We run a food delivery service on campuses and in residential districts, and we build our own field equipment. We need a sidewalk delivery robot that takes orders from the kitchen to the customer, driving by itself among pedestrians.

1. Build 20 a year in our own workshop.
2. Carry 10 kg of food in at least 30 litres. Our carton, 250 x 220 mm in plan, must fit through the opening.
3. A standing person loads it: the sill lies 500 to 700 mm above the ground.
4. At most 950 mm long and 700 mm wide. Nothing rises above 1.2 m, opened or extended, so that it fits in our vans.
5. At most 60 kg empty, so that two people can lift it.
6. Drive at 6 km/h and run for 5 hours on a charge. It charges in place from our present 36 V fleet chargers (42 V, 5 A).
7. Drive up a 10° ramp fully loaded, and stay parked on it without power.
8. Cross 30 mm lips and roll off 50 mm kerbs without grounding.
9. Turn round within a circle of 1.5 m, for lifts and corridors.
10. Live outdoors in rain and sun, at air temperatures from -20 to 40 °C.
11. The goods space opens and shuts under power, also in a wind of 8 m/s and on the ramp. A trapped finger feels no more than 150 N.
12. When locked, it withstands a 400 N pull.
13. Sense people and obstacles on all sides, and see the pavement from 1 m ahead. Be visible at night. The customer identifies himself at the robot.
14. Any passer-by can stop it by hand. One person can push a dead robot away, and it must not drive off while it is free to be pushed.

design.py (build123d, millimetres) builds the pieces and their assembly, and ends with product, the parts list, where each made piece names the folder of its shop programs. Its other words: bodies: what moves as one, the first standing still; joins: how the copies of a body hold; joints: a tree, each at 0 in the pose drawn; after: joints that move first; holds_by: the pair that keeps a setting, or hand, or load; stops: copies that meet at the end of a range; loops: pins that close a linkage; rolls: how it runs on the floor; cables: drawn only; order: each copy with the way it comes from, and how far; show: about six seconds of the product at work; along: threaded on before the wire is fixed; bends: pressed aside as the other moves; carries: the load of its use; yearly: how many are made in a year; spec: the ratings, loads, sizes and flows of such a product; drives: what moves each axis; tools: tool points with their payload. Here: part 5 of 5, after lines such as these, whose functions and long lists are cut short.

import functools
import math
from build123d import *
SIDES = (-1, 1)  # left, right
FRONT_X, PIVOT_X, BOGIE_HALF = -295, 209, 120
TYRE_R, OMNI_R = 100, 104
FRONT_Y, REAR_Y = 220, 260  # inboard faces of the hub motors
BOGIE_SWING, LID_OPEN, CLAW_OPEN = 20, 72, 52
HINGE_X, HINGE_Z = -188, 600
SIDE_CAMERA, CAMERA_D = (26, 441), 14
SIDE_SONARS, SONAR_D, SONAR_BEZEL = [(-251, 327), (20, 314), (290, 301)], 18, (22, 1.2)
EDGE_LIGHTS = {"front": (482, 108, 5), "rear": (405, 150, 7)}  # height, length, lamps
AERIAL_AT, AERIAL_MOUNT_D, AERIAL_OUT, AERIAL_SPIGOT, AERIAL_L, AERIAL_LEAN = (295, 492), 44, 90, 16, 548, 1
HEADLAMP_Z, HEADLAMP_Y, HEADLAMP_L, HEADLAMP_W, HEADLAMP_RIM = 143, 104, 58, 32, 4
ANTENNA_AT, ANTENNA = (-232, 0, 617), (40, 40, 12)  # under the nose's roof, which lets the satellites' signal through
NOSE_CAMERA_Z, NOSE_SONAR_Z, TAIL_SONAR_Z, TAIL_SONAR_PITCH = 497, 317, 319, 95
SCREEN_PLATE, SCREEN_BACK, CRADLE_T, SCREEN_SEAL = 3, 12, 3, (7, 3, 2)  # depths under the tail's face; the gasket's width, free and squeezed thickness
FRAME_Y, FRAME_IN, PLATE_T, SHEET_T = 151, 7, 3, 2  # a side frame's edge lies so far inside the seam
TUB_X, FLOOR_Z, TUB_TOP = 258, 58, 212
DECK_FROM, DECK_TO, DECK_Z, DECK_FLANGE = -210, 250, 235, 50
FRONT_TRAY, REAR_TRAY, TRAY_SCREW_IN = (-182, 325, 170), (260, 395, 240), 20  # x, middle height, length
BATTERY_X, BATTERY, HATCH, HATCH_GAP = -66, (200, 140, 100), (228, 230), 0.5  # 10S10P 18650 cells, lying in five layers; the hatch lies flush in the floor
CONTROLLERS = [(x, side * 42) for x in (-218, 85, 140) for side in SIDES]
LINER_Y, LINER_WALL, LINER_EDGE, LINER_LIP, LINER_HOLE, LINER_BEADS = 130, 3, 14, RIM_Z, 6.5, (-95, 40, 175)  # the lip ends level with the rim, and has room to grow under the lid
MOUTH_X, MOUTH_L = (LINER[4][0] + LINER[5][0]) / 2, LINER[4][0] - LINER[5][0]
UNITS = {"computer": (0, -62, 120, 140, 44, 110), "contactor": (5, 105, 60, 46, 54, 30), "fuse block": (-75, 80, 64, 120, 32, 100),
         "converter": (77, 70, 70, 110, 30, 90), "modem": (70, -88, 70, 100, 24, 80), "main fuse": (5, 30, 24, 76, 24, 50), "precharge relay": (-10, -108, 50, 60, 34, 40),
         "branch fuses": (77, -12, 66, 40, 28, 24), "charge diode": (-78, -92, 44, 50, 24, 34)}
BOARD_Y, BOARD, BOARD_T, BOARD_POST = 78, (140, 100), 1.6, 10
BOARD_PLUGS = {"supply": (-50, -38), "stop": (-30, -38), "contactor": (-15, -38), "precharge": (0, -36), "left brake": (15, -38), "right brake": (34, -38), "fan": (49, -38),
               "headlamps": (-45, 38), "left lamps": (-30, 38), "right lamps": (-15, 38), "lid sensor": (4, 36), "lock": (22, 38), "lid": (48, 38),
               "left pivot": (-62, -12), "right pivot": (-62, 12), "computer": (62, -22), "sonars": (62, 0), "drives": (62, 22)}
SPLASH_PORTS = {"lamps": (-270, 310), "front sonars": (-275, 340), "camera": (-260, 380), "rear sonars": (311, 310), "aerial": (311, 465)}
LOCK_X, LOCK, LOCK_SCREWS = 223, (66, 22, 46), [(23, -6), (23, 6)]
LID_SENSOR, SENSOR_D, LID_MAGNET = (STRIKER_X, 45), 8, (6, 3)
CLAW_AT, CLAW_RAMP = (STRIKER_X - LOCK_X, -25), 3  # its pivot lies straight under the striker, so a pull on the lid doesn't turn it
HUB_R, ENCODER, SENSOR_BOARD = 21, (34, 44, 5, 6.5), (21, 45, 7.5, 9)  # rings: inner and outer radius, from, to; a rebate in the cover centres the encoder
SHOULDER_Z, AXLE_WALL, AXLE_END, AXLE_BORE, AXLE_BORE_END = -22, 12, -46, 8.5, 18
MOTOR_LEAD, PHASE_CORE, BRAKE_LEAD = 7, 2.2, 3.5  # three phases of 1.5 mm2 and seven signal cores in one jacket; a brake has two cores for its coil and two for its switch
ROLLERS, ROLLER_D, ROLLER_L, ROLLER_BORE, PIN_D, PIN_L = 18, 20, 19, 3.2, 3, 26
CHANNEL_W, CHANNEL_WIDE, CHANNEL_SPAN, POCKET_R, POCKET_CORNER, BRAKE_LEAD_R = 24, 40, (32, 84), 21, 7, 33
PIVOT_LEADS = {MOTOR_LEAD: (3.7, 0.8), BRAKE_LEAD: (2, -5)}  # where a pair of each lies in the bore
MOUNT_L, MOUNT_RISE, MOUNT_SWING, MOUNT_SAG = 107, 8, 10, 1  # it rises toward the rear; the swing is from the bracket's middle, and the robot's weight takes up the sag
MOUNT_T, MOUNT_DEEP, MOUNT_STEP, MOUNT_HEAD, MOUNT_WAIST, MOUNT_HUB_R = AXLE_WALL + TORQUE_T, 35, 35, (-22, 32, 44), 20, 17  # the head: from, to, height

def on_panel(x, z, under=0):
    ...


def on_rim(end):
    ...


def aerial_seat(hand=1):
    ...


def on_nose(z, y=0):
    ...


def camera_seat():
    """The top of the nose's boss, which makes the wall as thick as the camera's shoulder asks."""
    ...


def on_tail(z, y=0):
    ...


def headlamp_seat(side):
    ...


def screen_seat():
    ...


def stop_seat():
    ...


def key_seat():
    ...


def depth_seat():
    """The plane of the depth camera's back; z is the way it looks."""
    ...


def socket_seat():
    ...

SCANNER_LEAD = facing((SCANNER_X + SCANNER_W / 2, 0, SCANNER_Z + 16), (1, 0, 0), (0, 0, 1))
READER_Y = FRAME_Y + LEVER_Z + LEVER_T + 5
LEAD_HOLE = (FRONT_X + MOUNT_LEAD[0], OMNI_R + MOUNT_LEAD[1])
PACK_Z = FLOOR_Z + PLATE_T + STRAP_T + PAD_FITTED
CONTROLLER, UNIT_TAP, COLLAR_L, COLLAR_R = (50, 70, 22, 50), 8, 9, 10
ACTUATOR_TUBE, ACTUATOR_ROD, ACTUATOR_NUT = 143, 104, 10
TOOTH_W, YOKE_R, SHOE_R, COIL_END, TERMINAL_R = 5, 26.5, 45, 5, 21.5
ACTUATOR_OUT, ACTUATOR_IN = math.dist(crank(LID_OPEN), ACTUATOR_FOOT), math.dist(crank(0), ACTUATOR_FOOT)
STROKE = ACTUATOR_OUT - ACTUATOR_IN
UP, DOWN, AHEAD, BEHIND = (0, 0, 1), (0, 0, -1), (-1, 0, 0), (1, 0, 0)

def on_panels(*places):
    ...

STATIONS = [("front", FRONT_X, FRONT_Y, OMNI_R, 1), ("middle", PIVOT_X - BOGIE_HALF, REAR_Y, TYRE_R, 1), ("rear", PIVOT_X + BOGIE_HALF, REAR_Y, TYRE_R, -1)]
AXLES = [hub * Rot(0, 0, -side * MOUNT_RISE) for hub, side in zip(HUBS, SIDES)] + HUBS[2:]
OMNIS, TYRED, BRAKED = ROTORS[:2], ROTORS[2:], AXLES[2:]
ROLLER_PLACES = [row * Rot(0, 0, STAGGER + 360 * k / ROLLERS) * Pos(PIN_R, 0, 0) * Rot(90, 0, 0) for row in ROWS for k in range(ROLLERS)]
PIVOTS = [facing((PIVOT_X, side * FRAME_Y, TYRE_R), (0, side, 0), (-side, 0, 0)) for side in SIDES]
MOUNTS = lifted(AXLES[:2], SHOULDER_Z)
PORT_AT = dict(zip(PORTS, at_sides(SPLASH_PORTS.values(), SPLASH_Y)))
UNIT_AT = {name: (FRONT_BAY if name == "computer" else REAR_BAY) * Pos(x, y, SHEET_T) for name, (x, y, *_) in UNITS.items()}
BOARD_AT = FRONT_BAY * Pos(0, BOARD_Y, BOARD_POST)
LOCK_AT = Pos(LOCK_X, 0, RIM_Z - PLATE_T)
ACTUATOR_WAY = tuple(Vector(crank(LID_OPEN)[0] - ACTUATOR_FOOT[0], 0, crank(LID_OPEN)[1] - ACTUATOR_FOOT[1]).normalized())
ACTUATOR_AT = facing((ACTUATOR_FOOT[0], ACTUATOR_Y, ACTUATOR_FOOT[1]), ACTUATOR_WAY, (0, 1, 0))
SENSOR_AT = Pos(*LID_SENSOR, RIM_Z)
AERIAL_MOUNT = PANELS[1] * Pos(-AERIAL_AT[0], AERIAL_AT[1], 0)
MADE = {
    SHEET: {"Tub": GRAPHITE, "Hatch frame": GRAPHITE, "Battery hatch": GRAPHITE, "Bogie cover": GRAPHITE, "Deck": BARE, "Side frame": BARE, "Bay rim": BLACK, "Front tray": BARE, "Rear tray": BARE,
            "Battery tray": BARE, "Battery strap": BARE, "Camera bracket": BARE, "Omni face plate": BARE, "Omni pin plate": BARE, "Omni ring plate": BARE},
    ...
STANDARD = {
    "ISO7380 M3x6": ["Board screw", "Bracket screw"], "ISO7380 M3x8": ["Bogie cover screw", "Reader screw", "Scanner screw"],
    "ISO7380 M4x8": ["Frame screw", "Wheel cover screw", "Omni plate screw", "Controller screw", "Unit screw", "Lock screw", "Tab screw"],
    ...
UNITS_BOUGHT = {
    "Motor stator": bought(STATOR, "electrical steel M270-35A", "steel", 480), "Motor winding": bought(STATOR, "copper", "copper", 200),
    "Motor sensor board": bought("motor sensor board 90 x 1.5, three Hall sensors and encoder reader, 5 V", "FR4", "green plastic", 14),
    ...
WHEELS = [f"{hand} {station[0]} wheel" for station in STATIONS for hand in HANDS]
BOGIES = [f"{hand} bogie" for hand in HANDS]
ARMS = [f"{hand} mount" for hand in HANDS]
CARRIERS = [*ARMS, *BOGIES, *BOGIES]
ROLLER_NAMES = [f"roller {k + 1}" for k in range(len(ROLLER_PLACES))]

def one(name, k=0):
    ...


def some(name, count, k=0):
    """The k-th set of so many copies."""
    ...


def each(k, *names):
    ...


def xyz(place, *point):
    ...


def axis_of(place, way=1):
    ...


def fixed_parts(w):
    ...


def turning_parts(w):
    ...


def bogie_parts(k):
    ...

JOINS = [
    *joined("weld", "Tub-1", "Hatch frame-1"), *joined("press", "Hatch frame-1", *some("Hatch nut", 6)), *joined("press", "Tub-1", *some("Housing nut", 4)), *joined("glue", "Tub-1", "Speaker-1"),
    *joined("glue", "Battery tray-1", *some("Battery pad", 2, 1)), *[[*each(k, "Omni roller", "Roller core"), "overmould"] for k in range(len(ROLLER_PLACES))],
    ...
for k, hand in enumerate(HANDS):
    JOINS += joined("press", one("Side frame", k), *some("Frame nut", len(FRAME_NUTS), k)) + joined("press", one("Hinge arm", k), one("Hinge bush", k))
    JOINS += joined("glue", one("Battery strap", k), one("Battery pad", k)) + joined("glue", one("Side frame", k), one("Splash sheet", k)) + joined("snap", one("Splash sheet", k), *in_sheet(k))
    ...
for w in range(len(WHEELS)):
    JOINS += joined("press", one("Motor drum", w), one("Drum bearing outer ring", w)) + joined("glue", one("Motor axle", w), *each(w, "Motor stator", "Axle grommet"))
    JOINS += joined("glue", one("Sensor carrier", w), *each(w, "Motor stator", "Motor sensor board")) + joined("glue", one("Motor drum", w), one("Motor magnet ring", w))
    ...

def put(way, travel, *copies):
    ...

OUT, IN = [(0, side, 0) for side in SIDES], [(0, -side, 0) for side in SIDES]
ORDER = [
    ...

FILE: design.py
    *[step for k in (0, 1) for step in (put(OUT[k], 15, one("Omni cover", k)), put(OUT[k], 15, *some("Omni cover screw", 3, k)))],
    *[step for w in range(4) for step in (put(OUT[w % 2], 15, one("Wheel cover", w)), put(OUT[w % 2], 15, *some("Wheel cover screw", 3, w)))]]


def cable(d, finish, *runs):
    """Straight runs of corners, on the frame or as (body, corners); each corner is rounded to a little over three diameters."""
    spots = [(run[0], Vector(p)) if isinstance(run, tuple) else ("frame", Vector(p)) for run in runs for p in (run[1] if isinstance(run, tuple) else run)]
    legs = [b - a for (_, a), (_, b) in zip(spots, spots[1:])]
    room = [leg.length * (0.98 if k in (0, len(legs) - 1) else 0.49) for k, leg in enumerate(legs)]
    through = [(*spots[0], legs[0])]
    for k, (body, corner) in enumerate(spots[1:-1]):
        back = min(max(3.05 * d * math.tan(math.radians(legs[k].get_angle(legs[k + 1]) / 2)), 2), room[k], room[k + 1])
        through += [(body, corner - legs[k].normalized() * back, legs[k]), (body, corner + legs[k + 1].normalized() * back, legs[k + 1])]
    through.append((*spots[-1], legs[-1]))
    return {"d": d, "finish": f"{finish} rubber", "through": [[body, [round(v, 2) for v in at], [round(v, 3) for v in way.normalized()]] for body, at, way in through]}


def behind(place, depth, stub=14, x=0, y=0):
    """The last two corners of a cable that enters a unit's back."""
    return [xyz(place, x, y, -depth - stub), xyz(place, x, y, -depth)]


def plug(name, out, level):
    """From a plug of the body board forward to x = out, and there up or down to z = level."""
    x, y, z = xyz(BOARD_AT, *BOARD_PLUGS[name], BOARD_T)
    return [(x, y, z), (out, y, z), (out, y, level)][:2 if level is None else 3]


def port(c, x, y, level):
    """Down onto a motor controller, so far behind and outboard of its middle."""
    at = (CONTROLLERS[c][0] + x, CONTROLLERS[c][1] + y * SIDES[c % 2])
    return [(*at, level), (*at, FLOOR_Z + PLATE_T + CONTROLLER[2])]


def terminal(name, count, k, out):
    _, _, _, width, height, _ = UNITS[name]
    x, y, z = xyz(UNIT_AT[name], 0, (k - (count - 1) / 2) * width / count, height)
    return [(x, y, z), (out, y, z)]


def into_computer(y, level):
    """Into its top from above, or its bottom from below."""
    face = FRONT_TRAY[1] + math.copysign(UNITS["computer"][2] / 2, level - FRONT_TRAY[1])
    return [(-216, y, level), (-216, y, face)]


def grommet(side, name):
    """Outward through a splash sheet."""
    return [xyz(PORT_AT[side, name], 0, 0, z) for z in (-16, 17)]


def motor_lead(w):
    """From inside the axle in a free loop to a gland, or along the bogie's bar and through its pivot."""
    side, x = SIDES[w % 2], STATIONS[w // 2][1]
    inside = [xyz(AXLES[w], 0, 0, z) for z in (0, AXLE_END - 21.8)]
    if w < len(OMNIS):
        hole_x, hole_z = LEAD_HOLE
        way = [(x - 36, side * 153, 152), (x + 6, side * 184, hole_z), (hole_x, side * 180, hole_z), (hole_x, side * 72, hole_z)]
        return cable(MOTOR_LEAD, "black", (CARRIERS[w], inside), way, port(w, hole_x - CONTROLLERS[w][0], 30, hole_z)[1:])
    across_bore, rise = PIVOT_LEADS[MOTOR_LEAD]
    bore_x, level = PIVOT_X + math.copysign(across_bore, x - PIVOT_X), TYRE_R + rise
    carried = [*inside, *[(x + math.copysign(run, PIVOT_X - x), side * y, level) for run, y in ((44, 192.3), (72, 213))], (bore_x, side * 213, level), (bore_x, side * 110, level)]
    loop = [(bore_x, side * (53 if w < 4 else 36), level)]
    return cable(MOTOR_LEAD, "black", (CARRIERS[w], carried), loop, port(w, 0, 28 if w < 4 else 0, level + 9))


def motor_tails(w):
    """Out of the lead's jacket and through the axle's slot: three phases to the winding, and the signal cores to the sensor board."""
    tail = lambda d, finish, x, y, z, end: cable(d, finish, (CARRIERS[w], [xyz(AXLES[w], *at) for at in ((x, y, 0), (x, y, z), (x, end, z))]))
    return [*[tail(PHASE_CORE, "red", x, y, 13, TERMINAL_R) for x, y in ((-2.3, 0), (0, -2.3), (2.3, 0))], tail(2, "grey", 0, 0, 8.2, SENSOR_BOARD[0])]


def brake_lead(k, way):
    """To the middle wheel (way is -1) or the rear one."""
    across_bore, rise = PIVOT_LEADS[BRAKE_LEAD]
    side, x, bore_x, level = SIDES[k], PIVOT_X + way * (BOGIE_HALF - BRAKE_LEAD_R), PIVOT_X + across_bore * way, TYRE_R + rise
    carried = [(bore_x, side * 75, level), (bore_x, side * 217, level), (x - 24 * way, side * 215, level), (x, side * 215, TYRE_R), (x, side * (REAR_Y + SHOULDER_Z), TYRE_R)]
    # over the battery's straps and the stop bar
    lane = [*plug("left brake", -250, 173), (-190, 40, 173), (-120, -30, 177), (40, -32, 188)] if side < 0 else [*plug("right brake", -258, 166), (-190, 40, 166), (-140, 38, 177), (40, 36, 188)]
    lane += [(bore_x, side * 34, lane[-1][2]), (bore_x, side * 34, level)]
    return cable(BRAKE_LEAD, "grey", [(x, y + 2.2 * way, z) for x, y, z in lane], (BOGIES[k], carried))


def stop_lead(side):
    """One core out to the button's contacts, and one back."""
    x, y, z = xyz(BOARD_AT, *BOARD_PLUGS["stop"], BOARD_T)
    out, level = -234 - 2 * side, 524 + 2 * side
    way = [(x, y, z - 2 * side), (out, y, z - 2 * side), (out, 143, 328 - 2 * side), (out, 143, level), (275 + 2 * side, 143, level)]
    return cable(2.5, "yellow", way, [xyz(stop_seat(), 6 * side, y, -34) for y in (45, 19)])


def precharge_lead(k):
    """The relay and its resistor bridge the contactor."""
    start, (x, y, z) = terminal("precharge relay", 2, k, 306), terminal("contactor", 2, 1 - k, 0)[0]
    level = 432 - 5 * k
    return cable(3, "red", start, [(306, start[0][1], level), (x - 4, y, level), (x - 4, y, z + 4)])


SUPPLY_LANES = [(-126, 161), (-117, 146), (-71, 134), (-71, 152), (-57, 134), (-42, 152)]  # y and z, beside the stop lever


def drive_supply(w):
    start = terminal("fuse block", 8, 6 - w, 318)
    y, level = SUPPLY_LANES[w]
    lane = [(318, start[0][1], 262), (262, y, level)]
    return cable(7, "red", start, lane, [(CONTROLLERS[w][0] + 45, y, level)], port(w, -17, 0, level))


def sonar_link(a, b, *between):
    return cable(3, "grey", behind(a, 20, x=1.8)[::-1], list(between), behind(b, 20, x=-1.8))


def lamp_leads(k):
    side, front, rear = SIDES[k], *[on_panels(on_rim(end))[k] for end in EDGE_LIGHTS]
    feed = (plug("left lamps", -280, None) + [(-280, -80, 295)] if side < 0 else plug("right lamps", SPLASH_PORTS["lamps"][0], None)) + grommet(side, "lamps")[k:]
    return [cable(3, "black", feed, behind(front, 6.3, 20, -20)), cable(3, "black", behind(front, 6.3, 20, 20)[::-1], [(-270, side * 172, 412), (300, side * 172, 412)], behind(rear, 6.3, 20))]

def harness():
    left, right = [on_panels(*[on_panel(*at) for at in SIDE_SONARS])[3 * k:3 * k + 3] for k in (0, 1)]
    nose, tail = on_nose(NOSE_SONAR_Z), [on_tail(TAIL_SONAR_Z, k * TAIL_SONAR_PITCH) for k in (-1, 0, 1)]
    cameras, lamps = on_panels(on_panel(*SIDE_CAMERA)), [headlamp_seat(side) for side in SIDES]
    battery = lambda y, level: [(BATTERY_X + BATTERY[0] / 2 - 16, y, z) for z in (PACK_Z + BATTERY[2] + 10, level)]
    link = lambda z, *ys: [(270, y, z) for y in ys]
    power = [
        cable(6, "red", battery(-4, 212), [(280, -4, 212), (280, -4, 330), (311, -11, 355)], terminal("main fuse", 2, 0, 311)[::-1]),
        cable(6, "black", battery(-11.5, 198), [(268, -11.5, 198), (290, -27, 228), (314, -27.5, 268)], terminal("fuse block", 8, 0, 314)[::-1]),
        cable(3, "black", [(275, -75, REAR_TRAY[1] + UNITS[name][0] + way * UNITS[name][2] / 2) for name, way in (("fuse block", 1), ("converter", -1))]),
        cable(6, "red", terminal("main fuse", 2, 1, 340), terminal("contactor", 2, 0, 340)[::-1]),
        cable(6, "red", terminal("contactor", 2, 1, 340), terminal("fuse block", 8, 7, 340)[::-1]),
        *[drive_supply(w) for w in range(len(WHEELS))],
        *[precharge_lead(k) for k in (0, 1)],
        cable(4, "red", [(278, -30, 405), (324, -30, 405), (324, -30, 372), (322, -3.5, 335)], behind(key_seat(), 28, y=3.5)),
        cable(4, "red", behind(key_seat(), 28, y=-3.5)[::-1], [(324, 3.5, 400), (316, -20, 460), (292, -20, 460)]),
        cable(4, "red", [(278, -30, 394), (298, -30, 394), (298, -30, 365), (292, 10, 345), (292, 36, 330), (278, 42, 317), (278, 67, 317)]),
        cable(4, "red", [(278, 92, 295), (278, 92, 240), (250, 45, 186)], behind(socket_seat(), 28, 45)),
        cable(5, "orange", link(470, -15, -8)),
        cable(5, "orange", [(272, 18, 439), (272, 18, 222)], plug("supply", -222, 222)[::-1]),
        cable(4, "orange", [(279, 27, 439), (279, 27, 205), (-150, 27, 205)], into_computer(-5, 205)),
        cable(3, "orange", link(495, 32, 38))]
    outputs = [
        *[stop_lead(side) for side in SIDES],
        cable(3, "grey", plug("contactor", -240, 180), [(-170, 40, 180), (-60, -135, 187), (262, -135, 187), (300, -140, 260), (300, -140, 400), (300, -128, 400)]),
        cable(3, "grey", plug("precharge", -245, 192), [(-170, 135, 187), (262, 135, 187), (275, 125, 260), (275, 125, 360)]),
        *[brake_lead(k, way) for k in (0, 1) for way in SIDES],
        cable(2, "black", plug("fan", -236, None), [(-236, -15, 340), (-236, -32, 340)]),
        cable(4, "black", plug("lid", -215, 472), ("actuator", [xyz(ACTUATOR_AT, 74, 0, 60), xyz(ACTUATOR_AT, 43, 0, 60)])),
        cable(3, "black", plug("lock", -226, 440), [(-190, 139, 515), (228, 139, 515), (235, 100, 570), (235, LOCK[1] / 2, 570)]),
        cable(3, "grey", plug("lid sensor", -226, None), [(-226, 130, 345), (-200, 135, 440), (-185, 135, 508), (-110, 135, 508), (-90, 135, 569), (LID_SENSOR[0], 135, 569)], behind(SENSOR_AT, 20, 16)),
        cable(3, "black", plug("headlamps", -222, 245), [(-290, HEADLAMP_Y, 200)], behind(lamps[1], 16, 25, 12)),
        cable(3, "black", behind(lamps[1], 16, 14, -8)[::-1], behind(lamps[0], 16, 14, -8)),
        *lamp_leads(0), *lamp_leads(1)]
    reader = lambda side: [(222, side * 64, 143), (222, side * 64, 65), (215, side * 82, 65), (215, side * (READER_Y - 4.5), 65)]
    signals = [
        *[lead for w in range(len(WHEELS)) for lead in (motor_lead(w), *motor_tails(w))],
        cable(3, "grey", plug("left pivot", -214, 143), [(-170, 86, 143), (15, 86, 143), (60, 66, 143), (185, 60, 143), (196, -64, 143)], reader(-1)),
        cable(3, "grey", plug("right pivot", -214, 143), [(-150, 100, 143), (60, 116, 143), (200, 116, 143)], reader(1)),
        cable(3, "blue", plug("computer", -208, 408), into_computer(0, 408)),
        cable(3, "blue", plug("drives", -272, 110), port(1, 0, -10, 110)),
        cable(3, "blue", port(1, 15, -20, 100)[::-1], port(0, 15, -20, 100)),
        cable(3, "blue", port(0, 15, 10, 100)[::-1], [(-170, -84, 100), (40, -84, 100)], port(2, -15, 15, 100)),
        *[cable(3, "blue", port(a, x, -20, 100)[::-1], port(b, x, -20, 100)) for a, b, x in ((2, 3, 0), (5, 4, 15))],
        cable(3, "blue", port(3, 15, -10, 100)[::-1], port(5, -8, -10, 100)),
        cable(3, "grey", plug("sonars", -262, None), [(-300, 40, 340)], behind(nose, 20, x=-1.8)),
        sonar_link(nose, left[0], *grommet(-1, "front sonars")), sonar_link(left[0], left[1]), sonar_link(left[1], left[2]),
        sonar_link(left[2], tail[0], *grommet(-1, "rear sonars")[::-1]), sonar_link(tail[0], tail[1]), sonar_link(tail[1], tail[2]),
        sonar_link(tail[2], right[2], *grommet(1, "rear sonars")), sonar_link(right[2], right[1]), sonar_link(right[1], right[0]),
        cable(3.5, "black", behind(camera_seat(), 20)[::-1], [(-265, -45, 465)], into_computer(-45, 440)),
        cable(4, "black", behind(depth_seat(), 0, 22)[::-1], into_computer(-60, 490)),
        cable(2.8, "black", [xyz(Pos(ANTENNA_AT), 0, y, -ANTENNA[2] / 2) for y in (-ANTENNA[1] / 2, -88)], into_computer(-88, 470)),
        cable(4, "black", [xyz(SCANNER_LEAD), xyz(SCANNER_LEAD, 0, 0, 33), (-262, -75, 410)], into_computer(-75, 410)),
        cable(3.5, "black", behind(cameras[0], 20, 18)[::-1], grommet(-1, "camera")[::-1], [(-250, -100, 412)], into_computer(-100, 412)),
        cable(3.5, "black", behind(cameras[1], 20, 18)[::-1], grommet(1, "camera")[::-1], [(-245, 100, 414), (-240, -20, 414)], into_computer(-25, 414)),
        cable(5, "blue", [(270, 60, 430), (270, 60, 213), (-120, 60, 213)], into_computer(-20, 213)),
        cable(5, "black", behind(screen_seat(), SCREEN_BACK, 20)[::-1], [(302, 72, 390), (302, 72, 245), (262, 72, 196), (-100, 72, 196)], into_computer(-35, 196)),
        cable(3, "black", [(PIVOT_X, 1, FLOOR_Z + PLATE_T + 16), (PIVOT_X, 1, 190), (-150, 1, 190)], into_computer(-62, 190)),
        cable(2.8, "black", terminal("modem", 3, 0, SPLASH_PORTS["aerial"][0]), [grommet(1, "aerial")[1], *[xyz(AERIAL_MOUNT, 0, 0, z) for z in (15, AERIAL_OUT - 14)], xyz(AERIAL_MOUNT * aerial_seat(-1), 0, 0, -10)])]
    return power + outputs + signals


# 36 V, 35 Ah battery; plus (red, 10 mm2) goes to the main fuse holder, minus (black) to the fuse block's minus bar and on to the converter:
#   50 A fuse, contactor, fuse block (15 A a way, two cores of 1.5 mm2), six controllers, each to its hub motor by one lead with the phases, Hall sensors and encoder
#   the precharge relay bridges the contactor through 10 ohm for 0.3 s before it closes; the contactor's auxiliary contact tells the board if it has welded
#   10 A fuse, key switch, converter; 7.5 A fuse, charge diode, charging socket (two cores of 0.75 mm2), whose pins are dead until a charger feeds them
# 12 V, 20 A converter, branch fuses (orange, two cores): 7.5 A for the computer and its ports (4.4 A), 2 A for the modem (0.5 A), and 15 A for the body board, with its own 10 A fuse and a resettable fuse in every branch
#   through the stop button (yellow cores), so that it cuts every drive and sets the brakes: the coils of the contactor (0.35 A) and the precharge relay,
#     four brakes (1.5 A each to release, then pulsed down to 0.75 A), lid actuator (bridge, 1.2 A, with its potentiometer), lock (1 A, with its pulse line and switch)
#     against pinching, the lid's bridge is limited to about 0.75 A (100 N) opening and 0.53 A (50 N) closing; it stops once the lid is locked, and opens again if the potentiometer stands still short of shut
#     the four brakes' release switches lie in series in the feed of the contactor and the precharge relay: with a brake latched off, the robot can't drive
#   headlamps, edge lamps and fan, each by an output of its own
#   ten sonars in a chain (12 V and CAN), the controllers' CAN (blue), both bogie encoders and the lid sensor (3.3 V); the lid counts as locked when sensor and lock both say so
# 5 V and 12 V from the computer's ports: three cameras, depth camera, scanner, touch screen, speaker; Ethernet to the modem; coaxial leads to the aerial and the satellite antenna
# Plugs, service loops, the ties that hold the cables to the frame, the potting in each axle's slot and the minus cores' tails to the minus bar are not drawn
CABLES = harness()

PITCH_AXIS, MOUNT_RANGE = [0, 1, 0], [way * MOUNT_SWING - MOUNT_SAG for way in SIDES]
product = {
    "name": "Six-wheeled sidewalk delivery robot",
    "yearly": 20,
    "pieces": {**{name: {"folder": name.lower().replace("front motor", "motor").replace(" ", "_"), "material": material, "finish": finish} for material, names in MADE.items() for name, finish in names.items()},
               **{name: {"bought": size} for size, names in STANDARD.items() for name in names}, **UNITS_BOUGHT},
    "bodies": {"frame": ["Tub-1"], **{name: bogie_parts(k) for k, name in enumerate(BOGIES)}, **{name: turning_parts(w) for w, name in enumerate(WHEELS)},
               **{name: [one("Front mount", k), *some("Mount bush", 2, k), *fixed_parts(k)] for k, name in enumerate(ARMS)},
               "lid": ["Lid panel-1", "Lid skin-1", "Striker-1", "Lid magnet-1", "Lift rod-1", "Collar-4", "Collar-6", *some("Hinge arm", 2), *some("Hinge bush", 2), *some("Arm screw", 4), *some("Lift rod screw", 2)],
               "actuator": ["Lid actuator case-1"], "actuator rod": ["Lid actuator rod-1"], "claw": ["Lock claw-1"],
               **{name: each(k, "Roller core", "Omni roller") for k, name in enumerate(ROLLER_NAMES)}},
    "joins": JOINS,
    "bends": [["Lid seal-1", "Lid panel-1"], *[[buffer, one("Front mount", k)] for k in (0, 1) for buffer in some("Buffer rubber", 2, k)]],
    "joints": [*[{"name": name, "type": "hinge", "on": "frame", "moves": name, "at": xyz(PIVOTS[k]), "axis": PITCH_AXIS, "range": [-BOGIE_SWING, BOGIE_SWING], "holds_by": "load"}
                 for k, name in enumerate(BOGIES)],
               *[{"name": name, "type": "hinge", "on": "frame", "moves": name, "at": xyz(MOUNTS[k], MOUNT_L, 0, -MOUNT_DEEP / 2), "axis": PITCH_AXIS, "range": MOUNT_RANGE, "holds_by": "load"}
                 for k, name in enumerate(ARMS)],
               *[{"name": name, "type": "hinge", "on": CARRIERS[w], "moves": name, "at": xyz(AXLES[w], 0, 0, 24), "axis": PITCH_AXIS} for w, name in enumerate(WHEELS)],
               {"name": "lid", "type": "hinge", "on": "frame", "moves": "lid", "at": [HINGE_X, 0, HINGE_Z], "axis": PITCH_AXIS, "range": [0, LID_OPEN]},
               {"name": "actuator swing", "type": "hinge", "on": "frame", "moves": "actuator", "at": xyz(ACTUATOR_AT), "axis": PITCH_AXIS},
               {"name": "lid actuator", "type": "slide", "on": "actuator", "moves": "actuator rod", "at": xyz(ACTUATOR_AT, 0, 0, ACTUATOR_TUBE), "axis": list(ACTUATOR_WAY), "range": [-STROKE, 0],
                "holds_by": ["Lid actuator case-1", "Lid actuator rod-1"]},
               {"name": "lock", "type": "hinge", "on": "frame", "moves": "claw", "at": xyz(LOCK_AT, CLAW_AT[0], 0, CLAW_AT[1]), "axis": PITCH_AXIS, "range": [-CLAW_OPEN, 0], "after": {"lid": LID_OPEN}},
               *[{"name": name, "type": "hinge", "on": WHEELS[k // (2 * ROLLERS)], "moves": name, "at": xyz(ROLLER_PLACES[k]), "axis": axis_of(ROLLER_PLACES[k])} for k, name in enumerate(ROLLER_NAMES)]],
    "loops": [{"between": ["actuator rod", "lid"], "at": xyz(ACTUATOR_AT, 0, 0, ACTUATOR_OUT), "axis": PITCH_AXIS}],
    "stops": [*[{"joint": name, "at": way * BOGIE_SWING, "between": [one("Stop lever", k), one("Bump stop cap", k + 2 * i)]} for k, name in enumerate(BOGIES) for i, way in enumerate(SIDES)],
              *[{"joint": name, "at": end, "between": each(k, "Front mount", "Mount bracket")} for k, name in enumerate(ARMS) for end in MOUNT_RANGE],
              {"joint": "lid", "at": 0, "between": ["Hinge arm-1", "Pivot rod-3"]},
              {"joint": "lid actuator", "at": 0, "between": ["Lid actuator rod-1", "Lid actuator case-1"]}, {"joint": "lid", "at": LID_OPEN, "between": ["Striker-1", "Lock case-1"]}],
    "drives": [*[{"joint": name, "by": each(w, "Motor stator", "Motor magnet ring"), "rated": 3, "peak": 10, "speed": 960, "brake": w >= len(OMNIS)} for w, name in enumerate(WHEELS)],
               # 100 N, the limit for opening, on a lever of 37 to 50 mm. The actuator drives the lid both ways, and closes it at a lower current; its friction brake holds the lid at any angle, and slips under a hand
               {"joint": "lid", "by": ["Lid actuator case-1", "Lid actuator rod-1"], "rated": 3.7, "peak": 5, "speed": 18, "brake": True},
               {"joint": "lock", "by": ["Lock case-1", "Lock claw-1"], "rated": 0.2, "peak": 0.5, "speed": 120}],
    "rolls": {"along": list(AHEAD), "wheels": [[name, *(some("Omni roller", 2 * ROLLERS, w) if w < 2 else [one("Tyre", w - 2)])] for w, name in enumerate(WHEELS)]},
    "tools": [{"on": "Cargo liner-1", "at": [MOUTH_X, 0, DECK_Z + LINER_WALL], "payload_kg": 10}],
    "carries": [{"on": ["Cargo liner-1"], "newtons": 100}],
    "cables": CABLES,
    "order": ORDER,
    "show": [{"move": {"lid": LID_OPEN}, "seconds": 1.2}, {"move": {"lock": -CLAW_OPEN}, "light": True, "seconds": 0.3}, {"move": {"roll": 650}, "seconds": 2.5},
             {"move": {"lock": 0}, "seconds": 0.3}, {"move": {"lid": 0}, "seconds": 1.5}],
    "spec": {"grams": 53000, "volts": 36, "watts": 155, "run_hours": 5, "use": "vehicle, outdoor"},
}
